**Hand-over after the customer visit: plasma etcher for 200 mm wafers**

The customer runs a chip line and wants a cluster tool: a vacuum platform that takes wafers from cassettes, etches them one at a time in four plasma stations and returns them. Expect 100 machines a year. It is a premium product; uptime and clean wafers count for more than price.

**Process**
- Three stations work at 5 to 25 mTorr, the fourth at 200 to 400 mTorr. Flow rises with pressure, from 100 to 500 sccm.
- Gases are chlorine, boron trichloride, hydrogen bromide and oxygen.
- Only a wafer's back and edge may be touched.
- Output is at least 30 wafers an hour from the three low-pressure stations, with a three-minute etch.

**Loading**
- Operators load open 25-slot cassettes (6.35 mm pitch) by hand from the clean side. The cassette's foot may stand no higher than 1.3 m.

**Site**
- The main unit gets 2.9 × 2.9 m of floor with lids and doors shut, and 2.3 m of height with them open. Electrical cabinets may stand apart.
- Everything together stays under 3,000 kg.
- There are two three-phase 208 V feeds of 125 A each, and air at 5.5 bar.
- Dry pumps, chillers, gas panel and the plasma source generators are the customer's and stand outside. Pump lines are KF40 and KF25, gas lines 1/4 inch face seal.

**Service and safety**
- One technician must be able to open every station and change its cleaning parts without a hoist.
- Nobody may reach live RF, or a robot moving at speed.

**The maker**
A precision machine shop with sheet-metal work, welding and clean assembly. It has no foundry, and pays for hard tooling only where a piece repeats several times in each machine.

---

**Four stations around one robot**

The floor limit decides the layout. Four chambers in a row, each about 530 mm wide, take 2.1 m. Two load locks and two wafer aligners in the same row bring it to 3.3 m, and the robot then needs a rail in vacuum. I put everything around an eight-sided transfer chamber instead: four process chambers, two orienters and two locks, with the robot in the middle.

The process chambers' centres lie at a radius of 665 mm. The arms are 270 and 290 mm long and the wafer sits 133 mm ahead of the wrist, so full stretch is 693 mm. That rules out bolted-on slit valves: one 70 mm thick would push the chambers out to 735 mm. The six slit doors therefore sit in pockets inside the transfer body's walls, and close at 45 degrees.

An 80 mm cylinder at 5.5 bar gives 5,027 mm² × 0.55 = 2,760 N. Air from a vented module pushes back with 1,320 N. The remaining 1,440 N, over a 560 mm seal, is 2.6 N/mm.

**A robot without moving vacuum seals**

Two concentric shafts through rotary seals would put two wearing leak paths under every wafer. I drive both arms with ring magnets through the 2 mm wall of a fixed aluminium well. A motor gives 0.8 N m × 50 × 0.7 = 28 N m at rest. The magnets should slip at 42 N m or more, so a blocked arm stalls the motor first, and its encoder sees it. The price is some springiness, which I estimate at 0.1 mm at the wafer.

The blade is alumina, 2.5 mm thick and 1.6 mm under the wafer. It droops about 0.2 mm; aluminium of the same section would droop about 0.9 mm. Between cassette wafers the blade has only 6.35 − 0.73 − 2.5 = 3.1 mm to spare, top and bottom together.

The upper motor stands up through the transfer lid, so the lid cannot hinge. It weighs about 30 kg and rises 220 mm on a hand-cranked M16 screw.

**Two kinds of plasma**

At 5 mTorr, plates alone make a thin plasma. The three low-pressure stations use a coil over an alumina dome, with separate bias under the wafer. At 300 mTorr a coil's plasma stays near the dome, so the fourth station is a flat octagonal chamber with a gas plate above and four field coils around it.

In a dome chamber the pedestal takes the wafer at slit height and rises 100 mm against a shelf, so the slit stays out of the plasma's sight. A bellows seals the stem; air pushes it up with about 750 N, against a 2,000 N drive.

A clamp ring would touch the wafer's face. All four stations hold it electrostatically on a 2 mm alumina puck. At 500 V I expect about 40 Torr of grip against 8 Torr of cooling helium, still to be tested.

The large surfaces that face plasma are alumina or hard-anodised aluminium; the heads of the gas plate's four stainless screws stay exposed. Each chamber has a 1,300 l/s turbo pump under a pendulum valve that both throttles and isolates.

**Cassettes in, wafers aligned**

The platform stands 1,150 mm over the floor for loading, then sinks past the wafer plane at 1,100 mm. Reaching slot 25 takes 227 mm; the stroke is 255 mm. A ball screw with a brake drives it from outside the vacuum, through a bellows.

The lock door closes from outside, so the air does the sealing: 290 × 328 mm × 0.1 MPa is about 9.5 kN. The actuator only has to land the door, which rocks on two trunnions to sit square.

In each orienter a laser shines down past the wafer's edge, through a quartz window 240 mm across and 19 mm thick. Its stress is 1.2 × 0.1 × (115/19)², about 4.4 MPa.

**What a hundred machines a year allows**

- **Vacuum bodies** are milled from solid 6061, with no weld between vacuum and air. The lower dome housings suit the five-axis mill, with pockets open to the top, the underside or the docking face.
- **Round metal parts** are mostly turned. Bellows assemblies are 316L, welded.
- **Ceramics** are fired near to size and ground where they seat, so seats are flat or round.
- **Frame and cabinets** are sawn tube and folded sheet, welded and powder-coated. The twelve leg pads are faced to one level after welding.
- **Dome covers** come to 300 a year, enough for hard tooling. They are deep-drawn from 1.5 mm stainless steel in three stages; folded covers would have seams to grind and polish.
- **Rear hood** of the octagonal chamber is one a machine, so it is cast in polyurethane, which needs only a soft mould.

Motors, cylinders, pumps, throttle valves, bias generators, gauges and switchgear are bought.

**Power and interlocks**

I estimate 50 kW. 50,000 / (1.73 × 208) = 139 A, more than one feed carries, so there are two power cabinets, with a 19-inch control rack beside them.

The dome covers close on a conductive gasket, and a two-channel switch locks out the source RF after 0.7 mm of lift. That alone would not do, since the chuck is within reach once the dome is off. So both channels go on from the source generator's plug to the rack, where relays cut the bias generator's enabling signal and the chuck supply's 24 V. A broken wire locks them out too. Lifting the transfer lid by 1 mm vents the air supply and removes the robot's torque. With the lid up, the robot may only creep under a hold-to-run pendant. The model has no pendant yet; until it does, an open lid keeps the robot still. Five stop buttons, on the frame, the front, the rack and each power cabinet, stand in one two-channel circuit and drop both main contactors. A cabinet's button that dropped only its own would leave the other half of the machine live.

**Order of assembly**

Weld, coat and level the frame. Fit slit cylinders, doors and robot to the transfer body and lower it onto its four legs. Build each chamber on the bench, dock it, then hang its pump stack. The orienters follow, then the locks with their indexers, the transfer lid and its jack, the covers and the panels. Cabinets and most cables and hoses come last, before the leak test and teaching the robot.

**Check against the brief**

- **Low pressure:** to be tested. 100 sccm is 1.27 Torr l/s, so 5 mTorr needs 253 l/s at the chamber; 500 sccm at 25 mTorr needs the same. The pump has five times that, but chlorine passes the 180 × 70 mm port slowly.
- **Fourth station:** to be tested. 200 mTorr at 100 sccm needs 6 l/s, and 400 mTorr at 500 sccm needs 16. The nearly closed gate should still pass about 4 l/s, so 400 mTorr at only 100 sccm is out of reach.
- **Gases:** to be tested, above all the life of the coatings and of the gas plate's stainless screws.
- **Wafer contact:** met, back and edge only: blade, pins, hoops and chucks bear from below, and the edge ring stands 0.5 mm clear all round. Particles are still to be counted.
- **Output:** to be tested. Three minutes of etching and one of exchange give 3 × 60 / 4 = 45 an hour. Six robot visits of about 8 s allow 75. Uptime isn't shown, and needs an endurance run.
- **Cassettes and loading height:** met, 25 slots and 1,150 mm of the 1,300 allowed.
- **Floor:** met, about 2.55 × 2.54 m of 2.9 × 2.9. The widest points are the pump valve of one outer chamber and the roughing valve of the other.
- **Height:** met, 2,047 mm at the frame; an open dome cover reaches about 2,030 mm. The limit is 2,300.
- **Mass:** estimated at 2,600 kg; to be weighed.
- **Supplies and connections:** met for pump lines (KF40 and KF25), process gas, nitrogen and air, but not yet for helium. It comes by a 4 mm hose at each station, so four adapters to 1/4 inch face seal must still be added to every machine. The turbo pumps' controllers and the field coils' drivers also stand outside, and are still to be agreed with the customer. The current is to be measured.
- **Service without a hoist:** to be tested. Gas springs hold the covers open at 60 degrees, and a dome weighs about 7 kg and is held by three M6 screws.
- **RF and robot safety:** the interlocks are provided except at the orienters, and to be tested. If the fourth station relied on its vacuum switch and that stuck, an open chamber could be live. So its lid has a two-channel safety switch of its own, which locks out its RF and its chuck's voltage after 1 mm of lift. The orienters have no slit doors, so a lifted lid there leaves the robot within reach. Each of these lids needs such a switch too, to remove the robot's torque.

Three weak spots remain. Raising the transfer lid takes 220 / 2 = 110 turns of the crank. The robot has one blade, so a chamber waits while the finished wafer is carried away. And if a turbo rotor seizes, I estimate 35 kN in each pump-box screw. At the fourth station's pump elbow the screws stand closer together, and the rotor's 20 kN m pull 20 kN m / (2 × 0.225 m) = 44 kN in each. Stainless screws would yield at 38, so both sets are class 10.9, which yield at 84 mm² × 940 N/mm² = 79 kN. But 44 kN under a head that bears on 111 mm² is 396 N/mm², and 6061-T6 yields at about 276, so both sets need wider hardened washers. The dock's M10 bolts come nearer their limit, at 39 kN against a proof load of 48, and the dome housings' take 25 kN of shear against 37. All these joints need a test before release; it must show that the aluminium under their heads and round their threads holds too.

The stops, the switches that lock out RF and robot, and the screws of pump boxes, elbow, housings and docks protect people, so no machine will be released to you until they are tested.

design.py (build123d, millimetres) builds the pieces and their assembly, and ends with product, the parts list, where each made piece names the folder of its shop programs. Its other words: bodies: what moves as one, the first standing still; joins: how the copies of a body hold; joints: a tree, each at 0 in the pose drawn; stops: copies that meet at the end of a range; loops: pins that close a linkage; couples: gears, screws, belts and cables; springs: their two ends; cables: drawn only; order: each copy with the way it comes from, and how far; show: about six seconds of the product at work; yearly: how many are made in a year; spec: the ratings, loads, sizes and flows of such a product; drives: what moves each axis; tools: tool points with their payload; harnesses: wires and cables with their ends, holds and runs, cut to length. Part 1 of 11:

FILE: design.py
"""Plasma etch cluster tool for 200 mm wafers, with its two power cabinets and its control rack."""

import collections
import functools
import math
from dataclasses import dataclass, field, replace

from build123d import *


# The vacuum modules are drawn about their own upright axis, with z = 0 in the wafer plane and +x away from the robot.
WAFER_PLANE = 1100  # over the floor
WAFER_D, WAFER_T = 200, 0.725  # wafer 200
DOME_ANGLES = {"A": 78, "B": 26, "C": -26}
OCTAGON_ANGLE = -78
CHAMBER_ANGLES = {**DOME_ANGLES, "D": OCTAGON_ANGLE}
ORIENTER_ANGLES = {"E": 120, "F": -120}
LOCK_ANGLE = 159
LOCK_SIDES = {"near": 1, "far": -1}  # the sign of y on a lock's outer flank
FACET, LOCK_FACET = 415, 424
CHAMBER_R, ORIENTER_R, CASSETTE_R = 665, 590, 570
DECK, BELLY = 62, -110  # top and underside of the chamber bodies
SLIT_W, SLIT_H, SLIT_CORNER, SLIT_DEPTH = 228, 34, 10, 138  # slit 200 low: 32 x 222 clear inside the corners

# Frame
FRAME_FRONT, FRAME_REAR, BASE_REAR, FRAME_HALF, FRAME_TOP = -770, 1360, 1750, 1000, 2047
TUBE, TUBE_WALL, BRACE_REACH, RAIL_PITCH = 50, 3, 325, 230
SILL_Z, SILL_H, SILL_WALL, SILL_Y, FLOOR_T = 50, 100, 4, (-975, -250, 250, 975), 5
FLOOR = SILL_Z + SILL_H + FLOOR_T
LEG, LEG_WALL, PAD_W, PAD_T, LEG_CIRCLE, LEG_ANGLES = 60, 4, 70, 12, 335, (52, 120, -120, -52)
RISER_X, RISER_Y, RISER_TOP, RISER_CAP_T, RISER_WINDOW = 1225, 720, 1306, 4, (0, 90)
TRAY_X, TRAY_W, TRAY_H, TRAY_HALF = 1225, 130, 70, 710
WALL_X, JAMB_PROUD, JAMB_Y, FASCIA_TOP, FASCIA_T, FRONT_STOP = -716, 20, (706, 870), 1708, 2, (603, 1625)
PANEL_Z, PANEL_TOP, PANEL_T, BOARD_Y, BOARD_Z = 1315, 1780, 3, (-105, 105), 1630
MANIFOLD_Y, MANIFOLD_Z, TRAY_COVER_Y = (-710, -370, 370, 710), 1425, (-230, 120)
MODULE_HALF, MODULE_PROUD, MODULE_Z, MODULE_TOP, MODULE_T, STRIP_AT = 130, 16, 1472, 1645, 2, (760, 1695)

# Transfer chamber
CAVITY_R, CAVITY_FLOOR = 352, -80
LID_R, LID_SEAT, LID_TOP, LID_SEAL, LIFTING_ANGLES = 380, 45, 70, 730, (52, 139, -139, -52)
WINDOW_CIRCLE, HANDLE_CIRCLE, HANDLE_ANGLES, STRIP_ANGLES = 262, 345, (67, 113, -113, -67), (-52, 0, 52)
DOCK_Y, NARROW_DOCK_Y, DOCK_POCKET = 118, 80, 17
SEAT_X, SLIT_STROKE, SLIT_BARREL = -38, 60, 45  # the doors close at 45 degrees
JACK_X, JACK_TOP, JACK_NUT_Z, JACK_GUIDE_TOP, JACK_PITCH, JACK_LEG = -403, 465, 330, 110, 2, 40
LID_LIFT = JACK_NUT_Z - JACK_GUIDE_TOP
CRANK_RANGE = 360 * LID_LIFT / JACK_PITCH

# Robot
WELL_BORE, WELL_D, WELL_PILOT, WELL_FLANGE, RING_D, RING_FLAT = 140, 144, 220, 260, 216, 104
HUB_BORE, HUB_D, HUB_H, HUB_SHOULDER, KEEPER_H = 160, 186, 13, 168, 6
ARM, FOREARM, WRIST_HALF, WRIST_HOME, BLADE_REACH = 270, 290, 20, 93, 133
LOWER_MAGNET, UPPER_MAGNET, MAGNET_H, LOWER_ARM_Z, UPPER_ARM_Z = -65, -28, 14, -67, -21
LOWER_BEARING, UPPER_BEARING = -85, -48
BLADE_T, BLADE_RIM = 2.5, 0.6
WRIST_TEETH, WRIST_MODULE, LINK_SEAT, LINK_H = 40, 1, 18.98, 7  # N7 for a 3800 bearing
ROBOT_HOME = DOME_ANGLES["B"]

# Load locks
LOCK_TOP, LOCK_BOTTOM, LOCK_FLANK, LOCK_ROOM = 386, -225, 156, 122
DOOR_FACE, DOOR_OPENING, DOOR_Z, DOOR_PIVOT, DOOR_SQUARE = 183, -5, 190, (213, -25), 10.16
DOOR_HALF, DOOR_RISE = 137, 155  # half sizes of the opening: the cassette passes as it sits, askew, with a hand on its top handle
DOOR_T, DOOR_TILT, DOOR_DRIVE_FOOT = 18, (-0.65, 5.9), DOOR_PIVOT[1] - 105
PLATFORM_Z, INDEX_STROKE, INDEX_LEAD = 50, 255, 5
CARRIAGE_Z, CARRIAGE_T, SCREW_X, ROD_D, GUIDE_RODS, HOME_SWITCH = -380, 42, 62, 20, [(30, -75), (30, 75)], (24, 44)
SLOTS, SLOT_PITCH, FIRST_SLOT, CASSETTE_H = 25, 6.35, 25.4, 203  # wafer slots 200
CASSETTE_FRONT, CASSETTE_BACK, CASSETTE_HALF, NEST_PLAY = -70, 100, 112, 0.3

# Orienters
ORIENTER_HALF, ORIENTER_END, ORIENTER_FLOOR = 142, 260, -48
BEZEL_D, BEZEL_BORE, BEZEL_Z, BEZEL_TOP = 272, 222, 98, 111
LASER_X, LASER_ARM_Z, LASER_TOP, HOOP_X = -100, 255, 297, 150

# Process chambers
CHUCK_TOP, CHUCK_D, SKIRT_R, CATHODE_Z, PIN_XY, PIN_STROKE, PEDESTAL_STROKE = -18, 196, 121, -104, 45, 25, 100
HOUSING_HALF, HOUSING_TOP, DOME_Z, UPPER_D = 228, 60, 170, 430
BOSS_Z, WELL_Z, STEM_END, YOKE_Z = -130, -200, -440, -472
COIL_D, COIL_Z, COIL_SLOPE, COIL_RADII = 6, 203, 0.02, (190, 188, 184, 177, 164, 145, 126, 106)  # half turns
COMB_ANGLES, COMB_TOP = (60, 180, 300), 300
PUMP_X, OCTAGON_PUMP_X, PUMP_BOX_X, PUMP_BOX_END, PUMP_BOX_HALF, SPOOL_TOP = 365, 420, 240, 485, 125, -124
ISO_D, ISO_BORE, ISO_CIRCLE, ISO_T, ISO_WEB = 285, 213, 260, 16, 3.9  # ISO-F 200
SPOOL_H, VALVE_T, VALVE_GAP, VALVE_NECK, VALVE_SPLIT, VALVE_PIVOT = 128, 72, 48, 12, 210, (135, 170)
VALVE_TURN, OCTAGON_VALVE_TURN = -60, 130
COVER_R, COVER_T, COVER_TOP, COVER_NOSE_Z = 30, 1.5, 364, 221
COVER_NOSE, COVER_CREASE, COVER_BACK, COVER_NOSE_HALF, COVER_HALF = -238, -12, 486, 131, 231  # centres of the blends
BAND_Z, BAND_TOP, BAND_T, COVER_PIVOT, HINGE_Y, COVER_OPEN = 66, 150, 3, (-286, 128), 160, 60
STRUT_Y, STRUT_FOOT, STRUT_HEAD = -290, (-40, -52), (432, 85)
OCTAGON_HALF, OCTAGON_FLAT, OCTAGON_TOP, OCTAGON_LID_Z, OCTAGON_LID_TOP = 195, 118, 115, 123, 137
SHROUD_HALF, SHROUD_FLAT, SHROUD_CORNER, SHROUD_TOP, SHROUD_T = 248, 140, 208, 168, 2
LID_PIVOT, LID_OPEN, LID_RIM, LID_EAR, LID_EAR_HALF = (203, 143), 105, 135, 190, 29
CLAMP_PIVOT, CRANK_PIN, PAWL_PIN, PAWL_PIVOT, CLAMP_OPEN = (156, 153), (140, 149.5), (179, 156), (184, 146), 90

# Cabinets: each is drawn with its front on y = 0 and its left side on x = 0.
CABINET_ROW, CABINET_GAPS, CABINET_W, CABINET_D, CABINET_H, PLINTH_TOP, SKIN, ROOF_T, PLINTH_T = (3050, -220), (50, 175), 485, 710, 1620, 143, 2, 4, 5
RACK_W, RACK_D, RACK_PROUD, RACK_FLOOR, RACK_JAMBS, RACK_FACE = 660, 780, 130, 48, (75, 35), 50
UNIT, RACK_HALF, RACK_HOLES, CARD_PITCH = 44.45, 241.3, 232.5, 20.32  # rack 19

ALU, SHEET_ALU, CAST_ALU, STEEL, SHEET_STEEL = "aluminium 6061-T6", "aluminium 5052-H32", "aluminium A356", "mild steel S235", "steel DC01"
STAINLESS, VACUUM_STEEL, ALUMINA = "stainless steel 304", "stainless steel 316L", "ceramic Al2O3"
BLACK, WHITE, CREAM, GREY, SLATE = "#1c1c1c paint", "#faf6ee paint", "#f0ead8 paint", "#aeb2b0 paint", "#46484c paint"
BLACK_ANODISED, HARD_ANODISED = "#18181a anodised", "#77787a anodised"
CUT, KEEP = Mode.SUBTRACT, Mode.INTERSECT
HERE = Location()
UP, DOWN, OUT, IN, LEFT, RIGHT = (0, 0, 1), (0, 0, -1), (1, 0, 0), (-1, 0, 0), (0, 1, 0), (0, -1, 0)


# ---------------------------------------------------------------- features
# A section across X is drawn in (y, z), across Y in (x, z), across Z in (x, y).
SECTIONS = {"X": (Plane.YZ, Vector(OUT)), "Y": (Plane.XZ, Vector(LEFT)), "Z": (Plane.XY, Vector(UP))}
FACING = {"+Z": Rot(0, 0, 0), "-Z": Rot(180, 0, 0), "+X": Location(Plane.YZ), "-X": Location(Plane.YZ) * Rot(180, 0, 0), "+Y": Rot(-90, 0, 0), "-Y": Rot(90, 0, 0)}


def polar(r, angle):
    return r * math.cos(math.radians(angle)), r * math.sin(math.radians(angle))


def circle_of(d, count, start=0):
    return [polar(d / 2, start + 360 * k / count) for k in range(count)]


def corners(u, v, at=(0, 0)):
    return [(at[0] + a * u, at[1] + b * v) for a, b in ((-1, -1), (1, -1), (1, 1), (-1, 1))]


def oblong(u, v, r=0, at=(0, 0)):
    """Half sizes u and v, corner radius r."""
    return [(*p, r) for p in corners(u, v, at)]


def both_sides(points):
    """An outline from its half at +v."""
    return [(p[0], -p[1], *p[2:]) for p in points] + list(points)[::-1]


def blended(points, closed=True):
    """A wire through (u, v) or (u, v, corner radius)."""
    spots, marks = [Vector(*p[:2]) for p in points], []
    for k, (spot, point) in enumerate(zip(spots, points)):
        r = point[2] if len(point) > 2 else 0
        if not r:
            marks.append((spot, None, spot))
            continue
        back, ahead = (spots[k - 1] - spot).normalized(), (spots[(k + 1) % len(spots)] - spot).normalized()
        half = math.acos(back.dot(ahead)) / 2
        reach = r / math.tan(half)
        marks.append((spot + back * reach, spot + (back + ahead).normalized() * (r / math.sin(half) - r), spot + ahead * reach))
    edges = []
    for k, (start, middle, end) in enumerate(marks):
        if middle is not None:
            edges.append(Edge.make_three_point_arc(start, middle, end))
        following = marks[(k + 1) % len(marks)][0]
        if (closed or k + 1 < len(marks)) and (following - end).length > 1e-6:
            edges.append(Edge.make_line(end, following))
    return Wire(edges)


def belted(circles):
    """The outline stretched anticlockwise round circles (u, v, radius)."""
    normals = []
    for a, b in zip(circles, circles[1:] + circles[:1]):
        normals.append(math.degrees(math.atan2(b[1] - a[1], b[0] - a[0]) - math.acos((a[2] - b[2]) / math.dist(a[:2], b[:2]))))
    edges = []
    for k, circle in enumerate(circles):
        on = lambda c, angle: Vector(*c[:2]) + Vector(*polar(c[2], angle))
        start, end = normals[k - 1], normals[k]
        edges.append(Edge.make_three_point_arc(on(circle, start), on(circle, start + (end - start) % 360 / 2), on(circle, end)))
        edges.append(Edge.make_line(on(circle, end), on(circles[(k + 1) % len(circles)], end)))
    return Wire(edges)


def webbed(r, *outlines):
    """Outlines run together, with the radius that a cutter leaves between them; a number is a circle's diameter."""
    first, *more = [Face(blended(outline) if isinstance(outline, list) else outline if isinstance(outline, Wire) else Wire.make_circle(outline / 2)) for outline in outlines]
    return (first + more).face().outer_wire().offset_2d(r).offset_2d(-r)


def prism(section, start, end, axis="Z", mode=Mode.ADD):
    """Sketches a section and extrudes it along an axis."""
    plane, way = SECTIONS[axis]
    sketch = Face(section if isinstance(section, Wire) else blended(section))
    add(extrude(Pos(way * min(start, end)) * plane.location * sketch, abs(end - start), dir=way, mode=Mode.PRIVATE), mode=mode)


def block(x0, x1, y0, y1, z0, z1, r=0, mode=Mode.ADD):
    prism([(x0, y0, r), (x1, y0, r), (x1, y1, r), (x0, y1, r)], z0, z1, mode=mode)


def rod(d, start, end, at=((0, 0),), axis="Z", mode=Mode.ADD):
    """Round bosses, or with CUT holes, at the places of a pattern."""
    plane, way = SECTIONS[axis]
    sketch = [Face(Wire.make_circle(d / 2, Plane(plane.from_local_coords(p) + way * min(start, end), z_dir=way))) for p in at]
    add([Solid.extrude(face, way * abs(end - start)) for face in sketch], mode=mode)


def bore(d, start, end, at=((0, 0),), axis="Z"):
    rod(d, start, end, at, axis, CUT)


def grid(columns, rows, du, dv, at=(0, 0)):
    return [(at[0] + du * (i - (columns - 1) / 2), at[1] + dv * (j - (rows - 1) / 2)) for i in range(columns) for j in range(rows)]


def grille(w, h, at, start, end, axis="Z", mode=CUT):
    """Square-cornered openings, or bosses, at the places of a pattern."""
    plane, way = SECTIONS[axis]
    opening = Solid.extrude(Pos(way * min(start, end)) * plane.location * Face(blended(oblong(w / 2, h / 2))), way * abs(end - start))
    add([Pos(plane.from_local_coords(p)) * opening for p in at], mode=mode)


def turned(profile, mode=Mode.ADD):
    """Revolves a profile of (r, z) about Z."""
    add(Solid.revolve(Plane.XZ.location * Face(blended(profile)), 360, Axis.Z), mode=mode)


def ring(outer, inner, z0, z1, mode=Mode.ADD):
    turned([(inner / 2, z0), (outer / 2, z0), (outer / 2, z1), (inner / 2, z1)], mode)


def hexagon(flats, start, end, axis="Z", mode=Mode.ADD):
    prism(circle_of(flats / math.cos(math.pi / 6), 6), start, end, axis, mode)


def box_tube(w, h, wall, start, end, axis="Z"):
    prism(oblong(w / 2, h / 2, 2 * wall), start, end, axis)
    prism(oblong(w / 2 - wall, h / 2 - wall, wall), start, end, axis, CUT)


def strip(line, t, r):
    """The outline of a strip of width t along its middle line, with inside radius r."""
    spots, sides = [Vector(*p) for p in line], {1: [], -1: []}
    ways = [(b - a).normalized() for a, b in zip(spots, spots[1:])]
    for spot, before, after in zip(spots, ways[:1] + ways, ways + ways[-1:]):
        shift = Vector(-before.Y - after.Y, before.X + after.X) * (t / 2 / (1 + before.dot(after)))
        turn = before.cross(after).Z
        for side, points in sides.items():
            p = spot + shift * side
            points.append((p.X, p.Y, 0 if abs(turn) < 1e-9 else r if turn * side > 0 else r + t))
    return sides[1] + sides[-1][::-1]


def folded(line, t, start, end, axis="Z", r=None):
    """Sheet of thickness t bent along its middle line, with inside radius r (t if left out)."""
    prism(strip(line, t, r or t), start, end, axis)


def pan(u, v, depth, t, r=None):
    """A sheet on z = 0 with half sizes u and v, four edges folded up and the corners notched."""
    notch = t + (r or t) + 0.5
    for half, other, axis in ((u, v, "Y"), (v, u, "X")):
        edge = half - t / 2
        folded([(-edge, depth), (-edge, t / 2), (edge, t / 2), (edge, depth)], t, notch - other, other - notch, axis, r)


def bent_rod(d, path):
    add(Solid.sweep(Face(Wire.make_circle(d / 2, Plane(path @ 0, z_dir=path % 0))), path))


def bow_path(span, height, r):
    return Plane.XZ.location * blended([(-span / 2, 0), (-span / 2, height, r), (span / 2, height, r), (span / 2, 0)], closed=False)


def bow(span, height, d, r):
    """A handle of round bar that stands on z = 0, along x."""
    bent_rod(d, bow_path(span, height, r))


def seats(points, level, way="+Z"):
    """Places on the face at that level, with z out of the face."""
    plane, axis = SECTIONS[way[1]]
    return [Pos(plane.from_local_coords(p) + axis * level) * FACING[way] for p in points]


def seat(level, way="+Z", at=(0, 0)):
    return seats([at], level, way)[0]


def spokes(angles, r=0, z=0):
    return [Rot(0, 0, angle) * Pos(r, 0, z) for angle in angles]


def several(places):
    return [places] if isinstance(places, Location) else list(places)


# ---------------------------------------------------------------- the list of pieces, screws and seals
PIECES, STANDARD = {}, {}
PITCH = {2.5: 0.45, 3: 0.5, 4: 0.7, 5: 0.8, 6: 1, 8: 1.25, 10: 1.5, 12: 1.75, 16: 2, 20: 1.5, 30: 1.5, HUB_BORE - 2: 1, HUB_D + 2: 1}
CLEARANCE = {3: 3.4, 4: 4.5, 5: 5.5, 6: 6.6, 8: 9, 10: 11, 12: 13.5, 16: 17.5}
HEAD = {3: 5.5, 4: 7, 5: 8.5, 6: 10, 8: 13, 10: 16, 12: 18, 16: 24}
KEY = {3: 2.5, 4: 3, 5: 4, 6: 5, 8: 6, 10: 8, 12: 10}
DOVETAIL, BOARD_T = 60, 1.6
SCREW_KINDS = {"Screw": "ISO4762", "Button screw": "ISO7380", "Bolt": "ISO4017", "Flange bolt": "nickel-plated class 10.9 hexagon flange bolt", "Tensile screw": "nickel-plated class 12.9 socket cap screw",
               "Strong screw": "nickel-plated class 10.9 socket cap screw", "PEEK screw": "PEEK socket cap screw", "Vented screw": "vented stainless socket cap screw"}


def made(name, material, finish, **more):
    PIECES[name] = {"folder": name.lower().replace(" ", "_"), "material": material, "finish": finish, **more}
    return functools.cache


def bought(name, what, finish=None, grams=None, **more):
    PIECES[name] = {"bought": what, **({"finish": finish, "grams": grams} if finish else {}), **more}
    return functools.cache


def thread(d, start, end, places=HERE, male=True, pitch=None):
    """Threads along the z of each place."""
    return [{"male": male, "d": d, "pitch": pitch or PITCH[d], "from": tuple((p * Pos(0, 0, start)).position), "to": tuple((p * Pos(0, 0, end)).position)} for p in several(places)]


@dataclass
class Screws:
    """A pattern of screws: the heads bear on the seats, and grip is the thickness that they pass through."""

    d: float
    length: float
    grip: float
    seats: list
    kind: str = "Screw"

    def at(self, places):
        return replace(self, seats=[place * s for place in several(places) for s in self.seats])

    def clear(self, sunk=0):
        with Locations(*self.seats):
            bore(CLEARANCE[self.d], -self.grip, 0)
            if sunk:
                bore(HEAD[self.d] + 1, 0, sunk)

    def tap(self, past=None):
        with Locations(*self.seats):
            bore(self.d, -self.length - (past or math.ceil(3.2 * PITCH[self.d])), -self.grip)

    def threads(self):
        return thread(self.d, -self.grip, -self.length - PITCH[self.d], self.seats, male=False)

    def captive(self):
        """As part of the bought unit that comes with them."""
        add([s * make_screw(self.kind, self.d, self.length) for s in self.seats])

    def shanks(self):
        return thread(self.d, -self.grip, -self.length, self.seats)

    def piece(self):
        size = f"M{self.d}x{self.length}"
        name = f"{self.kind} {size}"
        PIECES[name] = {"bought": f"{SCREW_KINDS[self.kind]} {size}", "finish": "stainless steel"}
        if self.kind == "Vented screw":
            PIECES[name].update(material="stainless steel 316", grams=round(0.006 * self.d**2 * (self.length + 2 * self.d), 1), threads=thread(self.d, 0, -self.length))
        if self.kind in ("Flange bolt", "Tensile screw", "Strong screw"):
            PIECES[name].update(material="alloy steel 42CrMo4", finish="nickel", grams=round(0.006 * self.d**2 * (self.length + 2 * self.d)), threads=thread(self.d, min(0, 32 - self.length), -self.length))
        if self.kind == "PEEK screw":
            PIECES[name].update(material="PEEK", finish="#b8a888 plastic", grams=1, threads=thread(self.d, 0, -self.length))
        STANDARD[name] = (make_screw, self.kind, self.d, self.length)
        return name


@functools.cache
def make_screw(kind, d, length):
    lead = min(0.12 * d, 0.6)
    shank = [(0, -length), (d / 2 - lead, -length), (d / 2, lead - length), (d / 2, 0)]
    with BuildPart() as part:
        if kind == "Bolt":
            turned(shank + [(0, 0)])
            hexagon(HEAD[d], 0, {8: 5.3, 10: 6.4, 16: 10}[d])
        elif kind == "Flange bolt":  # ISO 4162
            turned(shank + [(1.04 * d, 0), (1.04 * d, 0.15 * d), (0.7 * d, 0.3 * d), (0, 0.3 * d)])
            hexagon(1.5 * d, 0, 0.97 * d)
        elif kind == "Button screw":
            rim = min(0.95 * d, 7)
            turned(shank + [(rim, 0), (rim, 0.12 * d), (0.7 * d, 0.38 * d), (0.39 * d, 0.55 * d), (0, 0.55 * d)])
            hexagon(0.6 * d, 0.2 * d, d, mode=CUT)
        else:
            turned(shank + [(HEAD[d] / 2, 0), (HEAD[d] / 2, 0.9 * d), (0.45 * HEAD[d], d), (0, d)])
            hexagon(KEY[d], 0.45 * d, d, mode=CUT)
        if kind == "Vented screw":  # a blind hole in vacuum is pumped out through it
            bore(1, -length, d)
    return part.part


@dataclass
class Seal:
    """An O-ring squeezed by a quarter in a face groove. size: its mean diameter, or half sizes and corner radius; the z of the place points out of the grooved face."""

    size: object
    cord: float
    place: Location

    def groove(self, places=HERE):
        half, depth = round(0.65 * self.cord, 1), self.depth
        with BuildPart(mode=Mode.PRIVATE) as cutter:
            if isinstance(self.size, tuple):
                prism(oblong(*(s + half for s in self.size)), -depth, 0)
                prism(oblong(*(s - half for s in self.size)), -depth, 0, mode=CUT)
            else:
                ring(self.size + 2 * half, self.size - 2 * half, -depth, 0)
        add([p * self.place * cutter.part for p in several(places)], mode=CUT)

    def supplied(self):
        """As part of the bought unit that comes with it, squeezed as it sits."""
        with Locations(self.place):
            ring(self.size + self.cord, self.size - self.cord, -self.depth, 0)

    @property
    def depth(self):
        return 0.75 * self.cord

    @property
    def track(self):
        return blended(oblong(*self.size))

    @property
    def widths(self):
        """A dovetail's mouth and foot."""
        flare = 2 * self.depth / math.tan(math.radians(DOVETAIL))
        foot = round(0.78 * self.cord + flare, 1)
        return foot - flare, foot

    @property
    def entry(self):
        """Where the dovetail cutter goes in: off the track, so that the outer lip stays whole."""
        mouth, foot = self.widths
        return self.size[0] - round((foot - mouth) / 2 + 0.3, 1), 0

    def dovetail(self):
        """A groove that keeps the ring on a face that opens."""
        path, (lip, foot) = self.track, (width / 2 for width in self.widths)
        across = Plane(path @ 0, x_dir=Vector(UP).cross(path % 0), z_dir=path % 0)
        side = [(lip + 0.1, 0), (lip + 0.1, -0.1 * math.tan(math.radians(DOVETAIL))), (foot, -self.depth)]  # the lip is blunt
        add(self.place * Solid.sweep(across.location * Face(blended([(-u, v) for u, v in side] + side[::-1])), path), mode=CUT)
        with Locations(self.place):
            bore(2 * foot + 0.2, -self.depth, 0, [self.entry])

    def piece(self):
        mean = self.size
        if isinstance(mean, tuple):
            mean = round((4 * (mean[0] + mean[1]) - (8 - 2 * math.pi) * mean[2]) / math.pi)
        size = f"{mean - self.cord:g}x{self.cord:g}"
        name = f"O ring {size}"
        PIECES[name] = {"bought": f"FKM O-ring {size}", "material": "rubber FKM", "finish": "black rubber", "grams": round(0.0045 * mean * self.cord**2, 1)}
        STANDARD[name] = (make_o_ring, self.size, self.cord)
        return name


@functools.cache
def make_o_ring(size, cord):
    with BuildPart() as part:
        if isinstance(size, tuple):
            bent_rod(cord, blended(oblong(*size)))
        else:
            Torus(size / 2, cord / 2)
    return part.part


@dataclass
class Socket:
    """An angled Micro-Fit header or D-sub whose mouth is at a board's edge. cables: its nets in the order of the pins, by the cable that takes them."""

    mouth: tuple
    facing: float
    cables: dict
    d_sub: bool = False

    @property
    def nets(self):
        return " ".join(self.cables.values()).split()

    def spot(self, back, aside):
        return tuple((Pos(*self.mouth) * Rot(0, 0, self.facing) * Pos(-back, aside)).position)[:2]

    def pegs(self):
        """The holes that it snaps into."""
        columns = len(self.nets) // 2
        d, back, aside = (3.2, 9.12, 23.55) if self.d_sub else (3, 4.6, (1.5 * columns - 3.66) * (columns > 3))
        bore(d, 0, BOARD_T, {self.spot(back, s * aside) for s in (-1, 1)})


@functools.cache
def make_ring(outer, inner, width):
    """A ring of a bearing, a ring magnet or a bush."""
    with BuildPart() as part:
        ring(outer, inner, 0, width)
    return part.part


def bought_ring(name, what, sizes, finish=None, grams=None, **more):
    bought(name, what, finish, grams, **more)
    STANDARD[name] = (make_ring, *sizes)


HUB_BEARING = "crossed roller bearing 160x186x13, vacuum grease"
RACEWAY = [(86, 0), (86, 3.5), (83, 6.5), (86, 9.5), (86, 13)]


@bought("Hub bearing inner", HUB_BEARING, "steel", 250)
def make_hub_bearing_inner():
    with BuildPart() as part:
        turned([(80, 0), *RACEWAY, (80, 13)])
    return part.part


@bought("Hub bearing outer", HUB_BEARING, "steel", 340)
def make_hub_bearing_outer():
    with BuildPart() as part:
        turned([(93, 0), *[(r + 0.03, z) for r, z in RACEWAY], (93, 13)])
    return part.part


@bought("Bearing 6000 outer", "BEARING 6000")
def make_bearing_6000_outer():
    with BuildPart() as part:
        ring(26, 20.9, 0, 8)
        ring(20.9, 15.2, 0.3, 7.7)
    return part.part


bought_ring("Bearing 6000 inner", "BEARING 6000", (15.1, 10, 8))
LINK_BEARING = "double-row angular contact bearing 3800, 10x19x7, preloaded, 440C with ceramic balls, shields and vacuum grease"


@bought("Link bearing outer", LINK_BEARING, "stainless steel", 5, material="stainless steel 440C")
def make_link_bearing_outer():  # its two rows stand back to back, and take the blade's overhang without play
    with BuildPart() as part:
        ring(19, 16.6, 0, LINK_H)
        ring(16.6, 13.1, 0.3, LINK_H - 0.3)
    return part.part


bought_ring("Link bearing inner", LINK_BEARING, (13, 10, LINK_H), "stainless steel", 3, material="stainless steel 440C")


# ---------------------------------------------------------------- frame
POST_X, POST_Y = (FRAME_FRONT + TUBE / 2, FRAME_REAR - TUBE / 2), FRAME_HALF - TUBE / 2
RAIL_Z, LEG_TOP, TIE_Z = FRAME_TOP - TUBE, WAFER_PLANE + BELLY - PAD_T, (180, 500)
LEG_SCREWS = Screws(8, 25, PAD_T, seats([(45, 0)], -PAD_T, "-Z"))
TRANSFER_LEGS = spokes(LEG_ANGLES, LEG_CIRCLE, BELLY)
DOME_LEGS, OCTAGON_LEGS = seats([(40, -215), (40, 215)], BELLY), seats([(40, -159), (40, 159)], BELLY)
# Where the chambers' lines pass the floor
DOME_DROPS = {"roughing": (195, -190), "fluids": (96, -215), "signals": (40, -271), "source": (96, 215), "generator": (325, -321)}
OCTAGON_DROPS, WATER_DROP = {"roughing": (197, -232), "fluids": (96, -159), "signals": (40, -215), "source": (40, 103), "match": (-60, 0)}, (43, 218)
LEG_JACKS = [site * Pos(*at) for angles, spots in ((DOME_ANGLES.values(), [(40, -163), (40, 163)]), ([OCTAGON_ANGLE], [(40, -107), (92, 159)])) for site in spokes(angles, CHAMBER_R) for at in spots]
GENERATOR_PLACE = Pos(PUMP_X, 0, FLOOR - WAFER_PLANE) * Rot(0, 0, 15) * Pos(-62, -360)
STAND_SCREWS = Screws(6, 10, 5, seats([(-60, -130), (-60, 130)], 5))
BIAS_MATCH, BIAS_MATCH_H = seat(FLOOR - WAFER_PLANE, at=OCTAGON_DROPS["match"]), 380
BIAS_MATCH_SCREWS = Screws(6, 8, 3, seats([(-20, -80), (-20, 80)], 3))
FASCIA_SCREWS = Screws(5, 10, FASCIA_T, seats(corners(POST_Y, 750, (0, 1150)), -FASCIA_T, "-X"), "Button screw")
WALL, BRIDGE_T = WALL_X - FRAME_FRONT, 5
WALL_SCREWS = Screws(5, 12, FASCIA_T, seats([(y, WAFER_PLANE + LOCK_TOP + 19) for y in (-425, -210, 0, 210, 425)], WALL - FASCIA_T, "-X"), "Button screw")
PANEL_SCREWS = Screws(5, 10, PANEL_T, seats(corners(POST_Y, 120, (0, 1480)), PANEL_T, "+X"), "Button screw")
TRAY_SCREWS = Screws(5, 10, 2, seats([(30, -670), (30, 670)], 2), "Button screw")
TRAY_COVER_SCREWS = Screws(4, 8, 1.5, seats([(28, TRAY_COVER_Y[0] + 40), (28, TRAY_COVER_Y[1] - 60)], 3.5), "Button screw")
MANIFOLD_SCREWS = Screws(4, 25, 22, seats(corners(78, 24), -22, "-X"))
DUMP_VALVE, DUMP_SCREWS = Pos(0, MANIFOLD_Y[0] - 110, MANIFOLD_Z), Screws(4, 25, 22, seats([(0, -36), (0, 36)], -22, "-X"))
STOP_BOX_SCREWS = Screws(5, 10, 2, seats([(0, -25), (0, 25)], -2, "-Y"), "Button screw")
MODULES = [Pos(-MODULE_PROUD, y) for y in MANIFOLD_Y]
MODULE_SCREWS = Screws(4, 12, 10, seats([(-108, 1500), (108, 1620)], MODULE_T + 10, "+X"), "Button screw")
TERMINAL_SCREWS = Screws(4, 10, 6, seats([(-82, 0), (82, 0)], -6, "-X"), "Button screw")
# Each module's sockets: kind, place, half sizes of the shell, the cable's diameter and what it serves
MODULE_SOCKETS = {**{what: ("D-sub 25", (y, 1581), (5, 20), 9) for what, y in (("gas panel", -10), ("generator", 12), ("chiller", 34))},
                  "pump": ("D-sub 25", (-62, 1590), (20, 5), 10), "interlock": ("M17 9", (100, 1567), (9, 9), 5)}
MODULE_WINDOW = (25, 1502)
STOP_BOX_Z, POST_STOP, CHAMBER_POSTS, BOARD_SEATS = 1560, 134, (80, 45), seats([(y, BOARD_Z) for y in BOARD_Y], 0, "-X")
BOARD_HOLES, CARRIER_PEGS = corners(*CHAMBER_POSTS), [(-40, 0), (40, 0)]


@made("Long sill", STEEL, BLACK)
def make_long_sill():
    with BuildPart() as part:
        box_tube(TUBE, SILL_H, SILL_WALL, 0, BASE_REAR - FRAME_FRONT - 2 * TUBE, "X")
        bore(6, -SILL_H / 2, 0, [(20, 0)])  # vents the closed tube
    return part.part


@made("Cross sill", STEEL, BLACK)
def make_cross_sill():
    with BuildPart() as part:
        box_tube(TUBE, SILL_H, SILL_WALL, -FRAME_HALF, FRAME_HALF, "Y")
    return part.part


def levelling_foot(top):
    """Its socket is welded under a face at that height."""
    turned([(0, 0), (40, 0), (40, 8), (14, 16), (8, 16), (8, 30), (0, 30)])
    hexagon(24, 16, 24)
    block(-30, 30, -15, 15, 30, top)


@bought("Levelling foot", "levelling foot M16 in a weld-on socket 20 high, 80 mm base, 15 kN", "blackened steel", 670, material=STEEL)
def make_levelling_foot():
    with BuildPart() as part:
        levelling_foot(SILL_Z)
    return part.part


@bought("Rack foot", "levelling foot M16 in a weld-on socket 13 high, 80 mm base, 15 kN", "blackened steel", 580, material=STEEL)
def make_rack_foot():
    with BuildPart() as part:
        levelling_foot(RACK_FLOOR - PLINTH_T)
    return part.part


@bought("Leg jack", "levelling screw M16 x 190 with swivel foot, hexagon top, lock nut and weld-on socket, 15 kN", "blackened steel", 760, material=STEEL)
def make_leg_jack():  # it stands against a chamber's leg and takes its load to the ground; it is set and locked from above the floor plate
    top = FLOOR - FLOOR_T
    with BuildPart() as part:
        turned([(0, 0), (30, 0), (30, 8), (14, 16), (8, 16), (8, top - 40), (14.5, top - 40), (14.5, top - 10), (35, top - 10), (35, top), (14.5, top), (14.5, FLOOR + 2), (8, FLOOR + 2), (8, FLOOR + 30), (0, FLOOR + 30)])
        hexagon(24, FLOOR + 2, FLOOR + 10)
        hexagon(11, FLOOR + 30, FLOOR + 42)
    return part.part


@made("Floor plate", STEEL, BLACK)
def make_floor_plate():
    with BuildPart() as part:
        block(FRAME_FRONT, BASE_REAR, -FRAME_HALF, FRAME_HALF, 0, FLOOR_T, 5)
        block(-200, 120, -205, 205, 0, FLOOR_T, 30, CUT)  # the forelines and cables go down here
        bore(80, 0, FLOOR_T, [polar(740, a) for a in DOME_ANGLES.values()] + [polar(800, OCTAGON_ANGLE - 3.5), (RISER_X, RISER_Y), (RISER_X, -RISER_Y)])
        bore(90, 0, FLOOR_T, [tuple((lock_place(side) * LOCK_ROUGHING).position)[:2] for side in LOCK_SIDES.values()])
        bore(30, 0, FLOOR_T, [tuple(place.position)[:2] for place in LEG_JACKS])
        with Locations(*spokes([OCTAGON_ANGLE], CHAMBER_R)):
            prism(oblong(34, 16, 12, WATER_DROP), 0, FLOOR_T, mode=CUT)
            bore(48, 0, FLOOR_T, OCTAGON_DROPS.values())
            BIAS_MATCH_SCREWS.at(seat(FLOOR_T, at=OCTAGON_DROPS["match"])).tap()
        with Locations(*spokes(DOME_ANGLES.values(), CHAMBER_R)):
            bore(42, 0, FLOOR_T, DOME_DROPS.values())
        STAND_SCREWS.at([p * GENERATOR_PLACE for p in spokes(DOME_ANGLES.values(), CHAMBER_R, WAFER_PLANE - FLOOR + FLOOR_T)]).tap()
    return part.part


@made("Leg", STEEL, BLACK)
def make_leg():
    with BuildPart() as part:
        box_tube(LEG, LEG, LEG_WALL, 0, LEG_TOP - FLOOR)
        for axis in "XY":  # for cable ties
            bore(6, -LEG, LEG, [(u, z) for u in (-8, 8) for z in TIE_Z], axis)
    return part.part


@made("Leg pad", STEEL, BLACK)
def make_leg_pad():
    with BuildPart() as part:
        block(-PAD_W / 2, 60, -PAD_W / 2, PAD_W / 2, -PAD_T, 0)
        LEG_SCREWS.clear()
        bore(12, -PAD_T, 0)
    return part.part


def post(screws):
    box_tube(TUBE, TUBE, TUBE_WALL, 0, RAIL_Z - FLOOR)
    heights = {s.position.Z - FLOOR for s in screws.seats if abs(s.position.Y) == POST_Y}
    bore(5, 0, TUBE, [(0, z) for z in heights], "X")


@made("Front post", STEEL, BLACK)
def make_front_post():
    with BuildPart() as part:
        post(FASCIA_SCREWS)
        STOP_BOX_SCREWS.at(Rot(0, 0, 180) * Pos(0, -TUBE / 2, STOP_BOX_Z - FLOOR)).tap()
    return part.part


@made("Rear post", STEEL, BLACK)
def make_rear_post():
    with BuildPart() as part:
        post(PANEL_SCREWS)
    return part.part


def rail(half):
    """Mitred at both ends; the inner face, at -y, has a row of holes for cable clips."""
    box_tube(TUBE, TUBE, TUBE_WALL, -half, half, "X")
    prism([(-half, TUBE / 2), (TUBE - half, -TUBE / 2), (half - TUBE, -TUBE / 2), (half, TUBE / 2)], -TUBE, TUBE, mode=KEEP)
    bore(10, -TUBE, 0, [(k * RAIL_PITCH, 0) for k in range(-3, 4)], "Y")


@made("Side rail", STEEL, BLACK)
def make_side_rail():
    with BuildPart() as part:
        rail((FRAME_REAR - FRAME_FRONT) / 2)
    return part.part


@made("End rail", STEEL, BLACK)
def make_end_rail():
    with BuildPart() as part:
        rail(FRAME_HALF)
    return part.part


@made("Corner brace", STEEL, BLACK)
def make_corner_brace():
    half = BRACE_REACH / math.sqrt(2) + TUBE / 2
    with BuildPart() as part:
        box_tube(TUBE, TUBE, TUBE_WALL, -half, half, "X")
        prism([(-half, -TUBE / 2), (half, -TUBE / 2), (half - TUBE, TUBE / 2), (TUBE - half, TUBE / 2)], -TUBE, TUBE, "Y", KEEP)
        bore(10, -TUBE, TUBE, [(-120, 0), (120, 0)], "Y")
    return part.part


@made("Cable riser", STEEL, BLACK)
def make_cable_riser():
    with BuildPart() as part:
        box_tube(100, 200, TUBE_WALL, 0, RISER_TOP - FLOOR)
        prism(oblong(60, 40, 15, RISER_WINDOW), -50, 0, "X", CUT)
    return part.part


@made("Riser cap", STEEL, BLACK)
def make_riser_cap():
    with BuildPart() as part:
        block(-50, 50, -100, 100, -RISER_CAP_T / 2, RISER_CAP_T / 2, 6)
        block(-42, 38, 5, 85, -RISER_CAP_T, RISER_CAP_T, 12, CUT)
        TRAY_SCREWS.at(Pos(TRAY_X - RISER_X, -RISER_Y, RISER_CAP_T / 2)).tap()
    return part.part


@made("Cable tray", SHEET_STEEL, CREAM)
def make_cable_tray():
    with BuildPart() as part:
        folded([(15, TRAY_H), (1, TRAY_H), (1, 1), (TRAY_W, 1), (TRAY_W, TRAY_H)], 2, -TRAY_HALF, TRAY_HALF, "Y")
        TRAY_SCREWS.clear()
        TRAY_COVER_SCREWS.tap()
    return part.part


@made("Tray cover", SHEET_STEEL, "#ecdcb8 paint")
def make_tray_cover():
    with BuildPart() as part:
        folded([(18, 2.75), (42, 2.75), (42, TRAY_H), (TRAY_W - 5, TRAY_H)], 1.5, *TRAY_COVER_Y, "Y")
        TRAY_COVER_SCREWS.clear()
    return part.part


@made("Fascia", SHEET_ALU, WHITE)
def make_fascia():  # it lies against the locks' fronts, and a jamb on each side leads forward to the post
    outer, wall = -FASCIA_T / 2, WALL - FASCIA_T / 2
    jamb = wall + JAMB_PROUD
    with BuildPart() as part:
        folded(both_sides([(outer, FRAME_HALF), (outer, JAMB_Y[1]), (jamb, JAMB_Y[1]), (jamb, JAMB_Y[0]), (wall, JAMB_Y[0])]), FASCIA_T, FLOOR + 5, FASCIA_TOP)
        for s in (-1, 1):  # the load ports
            prism(oblong(180, 320, 12, (s * 222, WAFER_PLANE + 55)), WALL - FASCIA_T, WALL, "X", CUT)
        bore(22.3, WALL - FASCIA_T, WALL, [FRONT_STOP], "X")
        FASCIA_SCREWS.clear()
        WALL_SCREWS.clear()
    return part.part


@made("Cable bracket", SHEET_ALU, WHITE)
def make_cable_bracket():  # round the front stop button, whose cable is tied to it
    with BuildPart() as part:
        folded([(1, 30), (1, -55), (49, -55), (49, -120)], 2, -33, 79, "Y")
        bore(30, 0, 2, axis="X")
        grille(4, 4, grid(4, 4, 7, 7, (23, -90)), 48, 50, "X")
        grille(14, 26, [(61, -109)], 48, 50, "X")
    return part.part


@made("Fascia header", SHEET_ALU, WHITE)
def make_fascia_header():  # it closes the wall up to the rail, and steps down over the jambs
    outer, ledge, half, valance = -FASCIA_T / 2, 1741, 835, WALL + JAMB_PROUD + FASCIA_T / 2
    with BuildPart() as part:
        prism(oblong(FRAME_HALF, (FRAME_TOP - FASCIA_TOP) / 2 - 1, 2, (0, (FRAME_TOP + FASCIA_TOP) / 2)), -FASCIA_T, 0, "X")
        block(-FASCIA_T, 0, -half - 4, half + 4, FASCIA_TOP, ledge + 6, mode=CUT)
        folded([(outer, ledge + 10), (outer, ledge), (WALL + 1, ledge), (WALL + 1, FASCIA_TOP + 4), (valance, FASCIA_TOP + 4), (valance, 1675)], FASCIA_T, -half, half, "Y")
        FASCIA_SCREWS.clear()
    return part.part


@made("Interface panel", SHEET_ALU, WHITE)
def make_interface_panel():
    with BuildPart() as part:
        prism(oblong(FRAME_HALF, (PANEL_TOP - PANEL_Z) / 2, 6, (0, (PANEL_TOP + PANEL_Z) / 2)), 0, PANEL_T, "X")
        PANEL_SCREWS.clear()
        MANIFOLD_SCREWS.at([Pos(0, y, MANIFOLD_Z) for y in MANIFOLD_Y]).tap()
        DUMP_SCREWS.at(DUMP_VALVE).tap()
        TERMINAL_SCREWS.at(Pos(0, *STRIP_AT)).tap()
        for y in MANIFOLD_Y:  # the interface boards go in from behind
            prism(oblong(MODULE_HALF - 10, (MODULE_TOP - MODULE_Z) / 2 - 5, 6, (y, (MODULE_TOP + MODULE_Z) / 2 - 3)), 0, PANEL_T, "X", CUT)
        bore(4, 0, PANEL_T, [(y + u, BOARD_Z + v) for y in BOARD_Y for u, v in CARRIER_PEGS], "X")
    return part.part


CHAMBER_BOARD = (87, 52)
CHAMBER_SOCKETS = {
    "J1": Socket((17, CHAMBER_BOARD[1]), 90, {"rack": "24V_IN GND ENABLE SHUT_1 OPEN_1 VACUUM_1 SHUT_2 OPEN_2 VACUUM_2 " + " ".join(f"SET_{k + 1}" for k in range(16))}, d_sub=True),
    **{ref: Socket((x, CHAMBER_BOARD[1]), 90, {"valves": "VALVE_24V VALVE_24V " + " ".join(f"VALVE_{first + k}" for k in range(8))}) for ref, x, first in (("J2", -62, 1), ("J3", 62, 9))},
    "J4": Socket((-30, CHAMBER_BOARD[1]), 90, {f"{what} {k}": nets.format(k) for what, nets in (("slit", "+24V SHUT_{0} OPEN_{0}"), ("switch", "+24V VACUUM_{0}"), ("fan", "+24V GND")) for k in (1, 2)}),
}


def bare_board(half_sizes, d, holes, sockets):
    prism(oblong(*half_sizes, 3), 0, BOARD_T)
    bore(d, 0, BOARD_T, holes)
    for socket in sockets.values():
        socket.pegs()


@made("Chamber board", "FR4", "green")
def make_chamber_board():
    with BuildPart() as part:
        bare_board(CHAMBER_BOARD, 4, BOARD_HOLES, CHAMBER_SOCKETS)
    return part.part

@made("Module front", SHEET_ALU, WHITE)
def make_module_front():  # one for each chamber; its top is folded out as a hood over the plugs
    face, side = MODULE_T / 2, MODULE_HALF - MODULE_T / 2
    with BuildPart() as part:
        folded(both_sides([(MODULE_PROUD, side), (face, side)]), MODULE_T, MODULE_Z, MODULE_TOP - 8)
        folded([(face, MODULE_TOP - 20), (face, MODULE_TOP), (-50, MODULE_TOP), (-50, MODULE_TOP - 14)], MODULE_T, 8 - MODULE_HALF, MODULE_HALF - 8, "Y")
        prism(oblong(45, 23, 3, MODULE_WINDOW), 0, MODULE_T, "X", CUT)
        for _, at, (u, v), _ in MODULE_SOCKETS.values():
            prism(oblong(u + 1, v + 1, 4, at), 0, MODULE_T, "X", CUT)
        MODULE_SCREWS.tap()
    return part.part


@bought("Interface board", "passive interface board with four D-sub 25 sockets, a round socket, a test header and captive screws", "#1f5a34 plastic", 240, threads=MODULE_SCREWS.shanks())
def make_interface_board():
    back = MODULE_T + MODULE_SCREWS.grip
    with BuildPart() as part:
        prism(oblong(116, 75, 3, (0, 1555)), back - BOARD_T, back, "X")
        rod(8, MODULE_T, back, [(s.position.Y, s.position.Z) for s in MODULE_SCREWS.seats], "X")
        for _, at, (u, v), _ in MODULE_SOCKETS.values():
            prism(oblong(u, v, 4, at), -4, back, "X")
        prism(oblong(9, 14, 1, (0, MODULE_WINDOW[1])), -12, back, "X")
        MODULE_SCREWS.captive()
    return part.part


@bought("Terminal strip", "strip of 16 fused terminals with captive screws, 24 V", "black plastic", 380, threads=TERMINAL_SCREWS.shanks())
def make_terminal_strip():
    with BuildPart() as part:
        block(-6, 0, -90, 90, -22, 22)
        with GridLocations(0, 9.5, 1, 16):
            prism(both_sides([(-6, 22), (-26, 22), (-26, 12), (-40, 9)]), -4.2, 4.2, "Y")
        bore(4, -26, -18, grid(16, 2, 9.5, 34), "X")
        TERMINAL_SCREWS.captive()
    return part.part


@bought("Board support", "snap-in board carrier with four posts on 160 x 90, 12 high", "white plastic", 20, material="PA6")
def make_board_support():
    u, v = CHAMBER_POSTS
    with BuildPart() as part:
        block(-u, u, -6, 6, 0, 3)
        for x in (-u, u):
            block(x - 5, x + 5, -v - 5, v + 5, 0, 3, 2)
        with Locations(*BOARD_HOLES):
            turned([(0, 0), (4, 0), (4, 12), (1.9, 12), (1.9, 13.7), (2.4, 13.7), (1.2, 18), (0, 18)])
            block(-0.6, 0.6, -5, 5, 6, 18, mode=CUT)
        with Locations(*CARRIER_PEGS):
            turned([(0, -7.5), (1.2, -7.5), (2.4, -PANEL_T - 0.1), (1.9, -PANEL_T - 0.1), (1.9, 0), (0, 0)])
            block(-0.6, 0.6, -3, 3, -7.5, 1.5, mode=CUT)
    return part.part


@bought("Pilot manifold", "manifold of 8 pilot solenoid valves with captive screws, 24 V 1 W", "black plastic", 650, threads=MANIFOLD_SCREWS.shanks())
def make_pilot_manifold():
    with BuildPart() as part:
        block(-22, 0, -85, 85, -30, 30)
        with GridLocations(0, 18, 1, 8):
            block(-55, -22, -7.5, 7.5, -28, 34)
        MANIFOLD_SCREWS.captive()
    return part.part


@bought("Dump valve", "monitored safety exhaust valve 3/2 with soft start, silencer and captive screws, spring to exhaust, 24 V 4 W", "black plastic", 520, threads=DUMP_SCREWS.shanks())
def make_dump_valve():  # it is flanged to the first manifold; without current it shuts off the supply and vents all four
    with BuildPart() as part:
        block(-22, 0, -25, 25, -44, 44)
        block(-60, -22, -22, 22, -28, 28, 3)
        rod(18, -60, -28, [(-46, 12)])
        DUMP_SCREWS.captive()
    return part.part


@made("Stop bracket", SHEET_STEEL, BLACK)
def make_stop_bracket():  # its top is folded out over the button
    with BuildPart() as part:
        block(-20, POST_STOP + 50, -2, 0, -42, 36)
        folded([(-1, 30), (-1, 43), (-44, 43)], 2, POST_STOP - 58, POST_STOP + 50, "X")
        bore(22.3, -2, 0, [(POST_STOP, 0)], "Y")
        STOP_BOX_SCREWS.clear()
    return part.part


def panel_barrel(t=SKIN):
    """What a 22 mm operator has behind its panel, with the barb that holds it."""
    turned([(0, -40), (10, -40), (11, -t - 8), (11.6, -t - 0.1), (11, -t - 0.1), (11, 0), (0, 0)])


@bought("Stop button", "emergency stop button 22 mm, snap-in, 2 NC, 24 V", "red plastic", 70, material="PA6")
def make_stop_button():
    with BuildPart() as part:
        panel_barrel()
        turned([(0, 0), (15, 0), (15, 18), (21, 20), (21, 32, 4), (8, 34), (8, 33), (0, 33)])
        block(-1, 1, -4, 4, 30, 33, mode=CUT)
    return part.part


@bought("Stop shroud", "self-adhesive clear shroud for a 22 mm stop button", "clear", 35, material="PC")
def make_stop_shroud():
    with BuildPart() as part:
        prism(oblong(38, 38, 6), 0, 36)
        prism(oblong(36, 36, 4), 2, 36, mode=CUT)
        bore(31, 0, 2)
    return part.part


# ---------------------------------------------------------------- transfer chamber
PROCESS_ANGLES = [*DOME_ANGLES.values(), OCTAGON_ANGLE]
FACETS = sorted([(a, FACET) for a in [*PROCESS_ANGLES, *ORIENTER_ANGLES.values()]] + [(-LOCK_ANGLE * s, LOCK_FACET) for s in LOCK_SIDES.values()])
VALVE_PORTS = dict(zip([*DOME_ANGLES, "D", *LOCK_SIDES], spokes(PROCESS_ANGLES, FACET) + spokes([-LOCK_ANGLE * s for s in LOCK_SIDES.values()], LOCK_FACET)))
WINDOWS = spokes([a for a, _ in FACETS], WINDOW_CIRCLE, LID_TOP)
STRIPS, LID_HANDLES = spokes(STRIP_ANGLES, 238, LID_TOP), [p * Rot(0, 0, 90) for p in spokes(HANDLE_ANGLES, HANDLE_CIRCLE, LID_TOP)]
LID_SOCKETS, LID_GUIDES = spokes((138, -138), 325, LID_TOP), spokes((-99,), 396, DECK)
TRANSFER_ROUGHING, TRANSFER_VENT, TRANSFER_GAUGE = (Rot(0, 0, a) * seat(BELLY, "-Z", (r, 0)) * Rot(0, 0, 90) for a, r in ((120, 200), (-52, 195), (-120, 215)))
DOOR_AXIS = Pos(SEAT_X, 0, 0) * Rot(0, -135, 0)  # z points the way that a slit door opens
ACTUATOR_X, ROD_WAY_D, ROD_WAY, CRANK_TURN = SEAT_X + BELLY, 34, (85, 185), Rot(0, 0, 60)
LID_WINDOW_D, LID_WINDOW_T = 70, 8
LID_SWITCH, SWITCH_THREAD, SWITCH_WELL_D = Pos(LID_R - 6, 0, LID_SEAT), 20, 22  # under the lid's rim, outside its seal

PORT_SEAL = Seal((130, 61, 14), 3, seat(0, "+X", (0, -24)))
SEAT_SEAL = Seal((119, 22, 14), 2.5, seat(0, "+X"))
SLIT_DOOR_SEAL = Seal((28, 118, 14), 4, seat(0, "-Z"))
ACTUATOR_SEAL = Seal(60, 3, seat(BELLY, "-Z", (ACTUATOR_X, 0)))
TRANSFER_LID_SEAL = Seal(LID_SEAL, 5, seat(LID_SEAT))
WINDOW_SEAL = Seal(60, 3, seat(-LID_WINDOW_T))
ROUGHING_SEAL = Seal(38, 3, HERE)
WELL_SEAL = Seal(231, 3, seat(BELLY, "-Z"))
HUB_SEAL = Seal(WELL_D + 3, 3, seat(LID_TOP - 0.75))

SEAT_SCREWS = Screws(5, 20, 10, seats([(-70, -38), (70, -38)], -10, "-X"), "Vented screw")
ACTUATOR_T = 10.5
ACTUATOR_SCREWS = Screws(8, 20, ACTUATOR_T, seats([(ACTUATOR_X, -55), (ACTUATOR_X, 55)], BELLY - ACTUATOR_T, "-Z"))
SLIT_RIB, TONGUE, TONGUE_TIP = 26, 12, 14
SLIT_DOOR_SCREW = Screws(6, 20, 15 - TONGUE / 2, [seat(15, "+X", (0, (SLIT_RIB + TONGUE_TIP) / 2))], "Vented screw")
VENT_SCREWS = Screws(5, 16, 6, seats([(-21, 0), (21, 0)], 6))
SENSOR_SCREWS = Screws(4, 20, 12, seats([(-42, 0), (42, 0)], 12))
STRIP_SCREWS = Screws(4, 12, 5, seats(corners(80, 14), 5), "Button screw")
HUB_RING_SCREWS = Screws(4, 12, 5, seats(circle_of(166, 6), 5), "Button screw")
SOCKET_SCREWS = Screws(4, 12, 3, seats([(-12, -24), (-12, 24)], 3), "Button screw")
GUIDE_SCREW = Screws(6, 50, 40, [seat(40)])
WELL_SCREWS = Screws(6, 35, 22, seats(circle_of(247, 4, 45), BELLY - 22, "-Z"))
ROBOT_MOTOR_SCREWS = Screws(5, 16, 8, seats(circle_of(108, 3, 30), 8))
DRIVER_SCREW = Screws(8, 12, 0.5, [seat(-MAGNET_H, "-Z")], "Button screw")
ARM_SCREWS = Screws(5, 16, 8, seats([(-20, 0), (20, 0)], RING_FLAT + 8, "+X"), "Vented screw")
BLADE_SCREWS = Screws(3, 10, BLADE_T, seats([(27.5, -21), (27.5, 21)], BLADE_RIM - BLADE_T, "-Z"))
ROUGHING_SCREWS = Screws(6, 16, 6, seats([(-30, 0), (30, 0)], 6))
JACK_FOOT_SCREWS = Screws(8, 20, 8, seats([(0, -42), (0, 42)], 8))
JACK_ARM_SCREWS = Screws(8, 16, 3, seats(corners(60, 13, (115, 0)), 3))
JACK_CAP_SCREWS = Screws(5, 10, 3, [seat(30, "+Y", (30, JACK_TOP - 12)), seat(-30, "-Y", (30, JACK_TOP - 12))], "Button screw")
JACK_GUIDE_SCREWS = JACK_CAP_SCREWS.at(Pos(0, 0, JACK_GUIDE_TOP - JACK_TOP))
HINGE_SCREW = Screws(6, 65, 52, [seat(52, at=(-19, 0))])
COVER_HINGES = [Pos(COVER_PIVOT[0], HINGE_Y * s, DECK) for s in (1, -1)]


def dock_screws(y):
    """Four bolts that draw a module onto its facet, which is x = 0; a spanner turns them from the open side of their pockets."""
    kind, d, length, wall, heights = ("Flange bolt", 10, 30, 12, (51, -99)) if y == DOCK_Y else ("Bolt", 8, 25, 9, (51, -100))
    return Screws(d, length, wall, seats([(s * y, z) for z in heights for s in (-1, 1)], -wall, "-X"), kind)


def slit(start, end):
    prism(oblong(SLIT_W / 2, SLIT_H / 2, SLIT_CORNER), start, end, "X", CUT)


def stud_seal(z=0):
    """The O-ring in the shoulder of an M12 stud, as it sits squeezed in its groove."""
    ring(18.4, 13.4, z, z + 1.3, CUT)
    ring(16.9, 14.9, z, z + 1.3)


def roughing_port(place):
    with Locations(place):
        bore(25, -30, 0)
    ROUGHING_SEAL.groove(place)
    ROUGHING_SCREWS.at(place).tap()


def vent_port(place):
    with Locations(place):
        bore(8.5, -30, 0)
    VENT_SCREWS.at(place).tap()


def dock_face(x, y=DOCK_Y, valve=True):
    """The slit and tapped holes of a module's face."""
    slit(x, x + SLIT_DEPTH)
    dock_screws(y).at(Pos(x, 0)).tap()
    if valve:
        SEAT_SCREWS.at(Pos(x, 0)).tap()
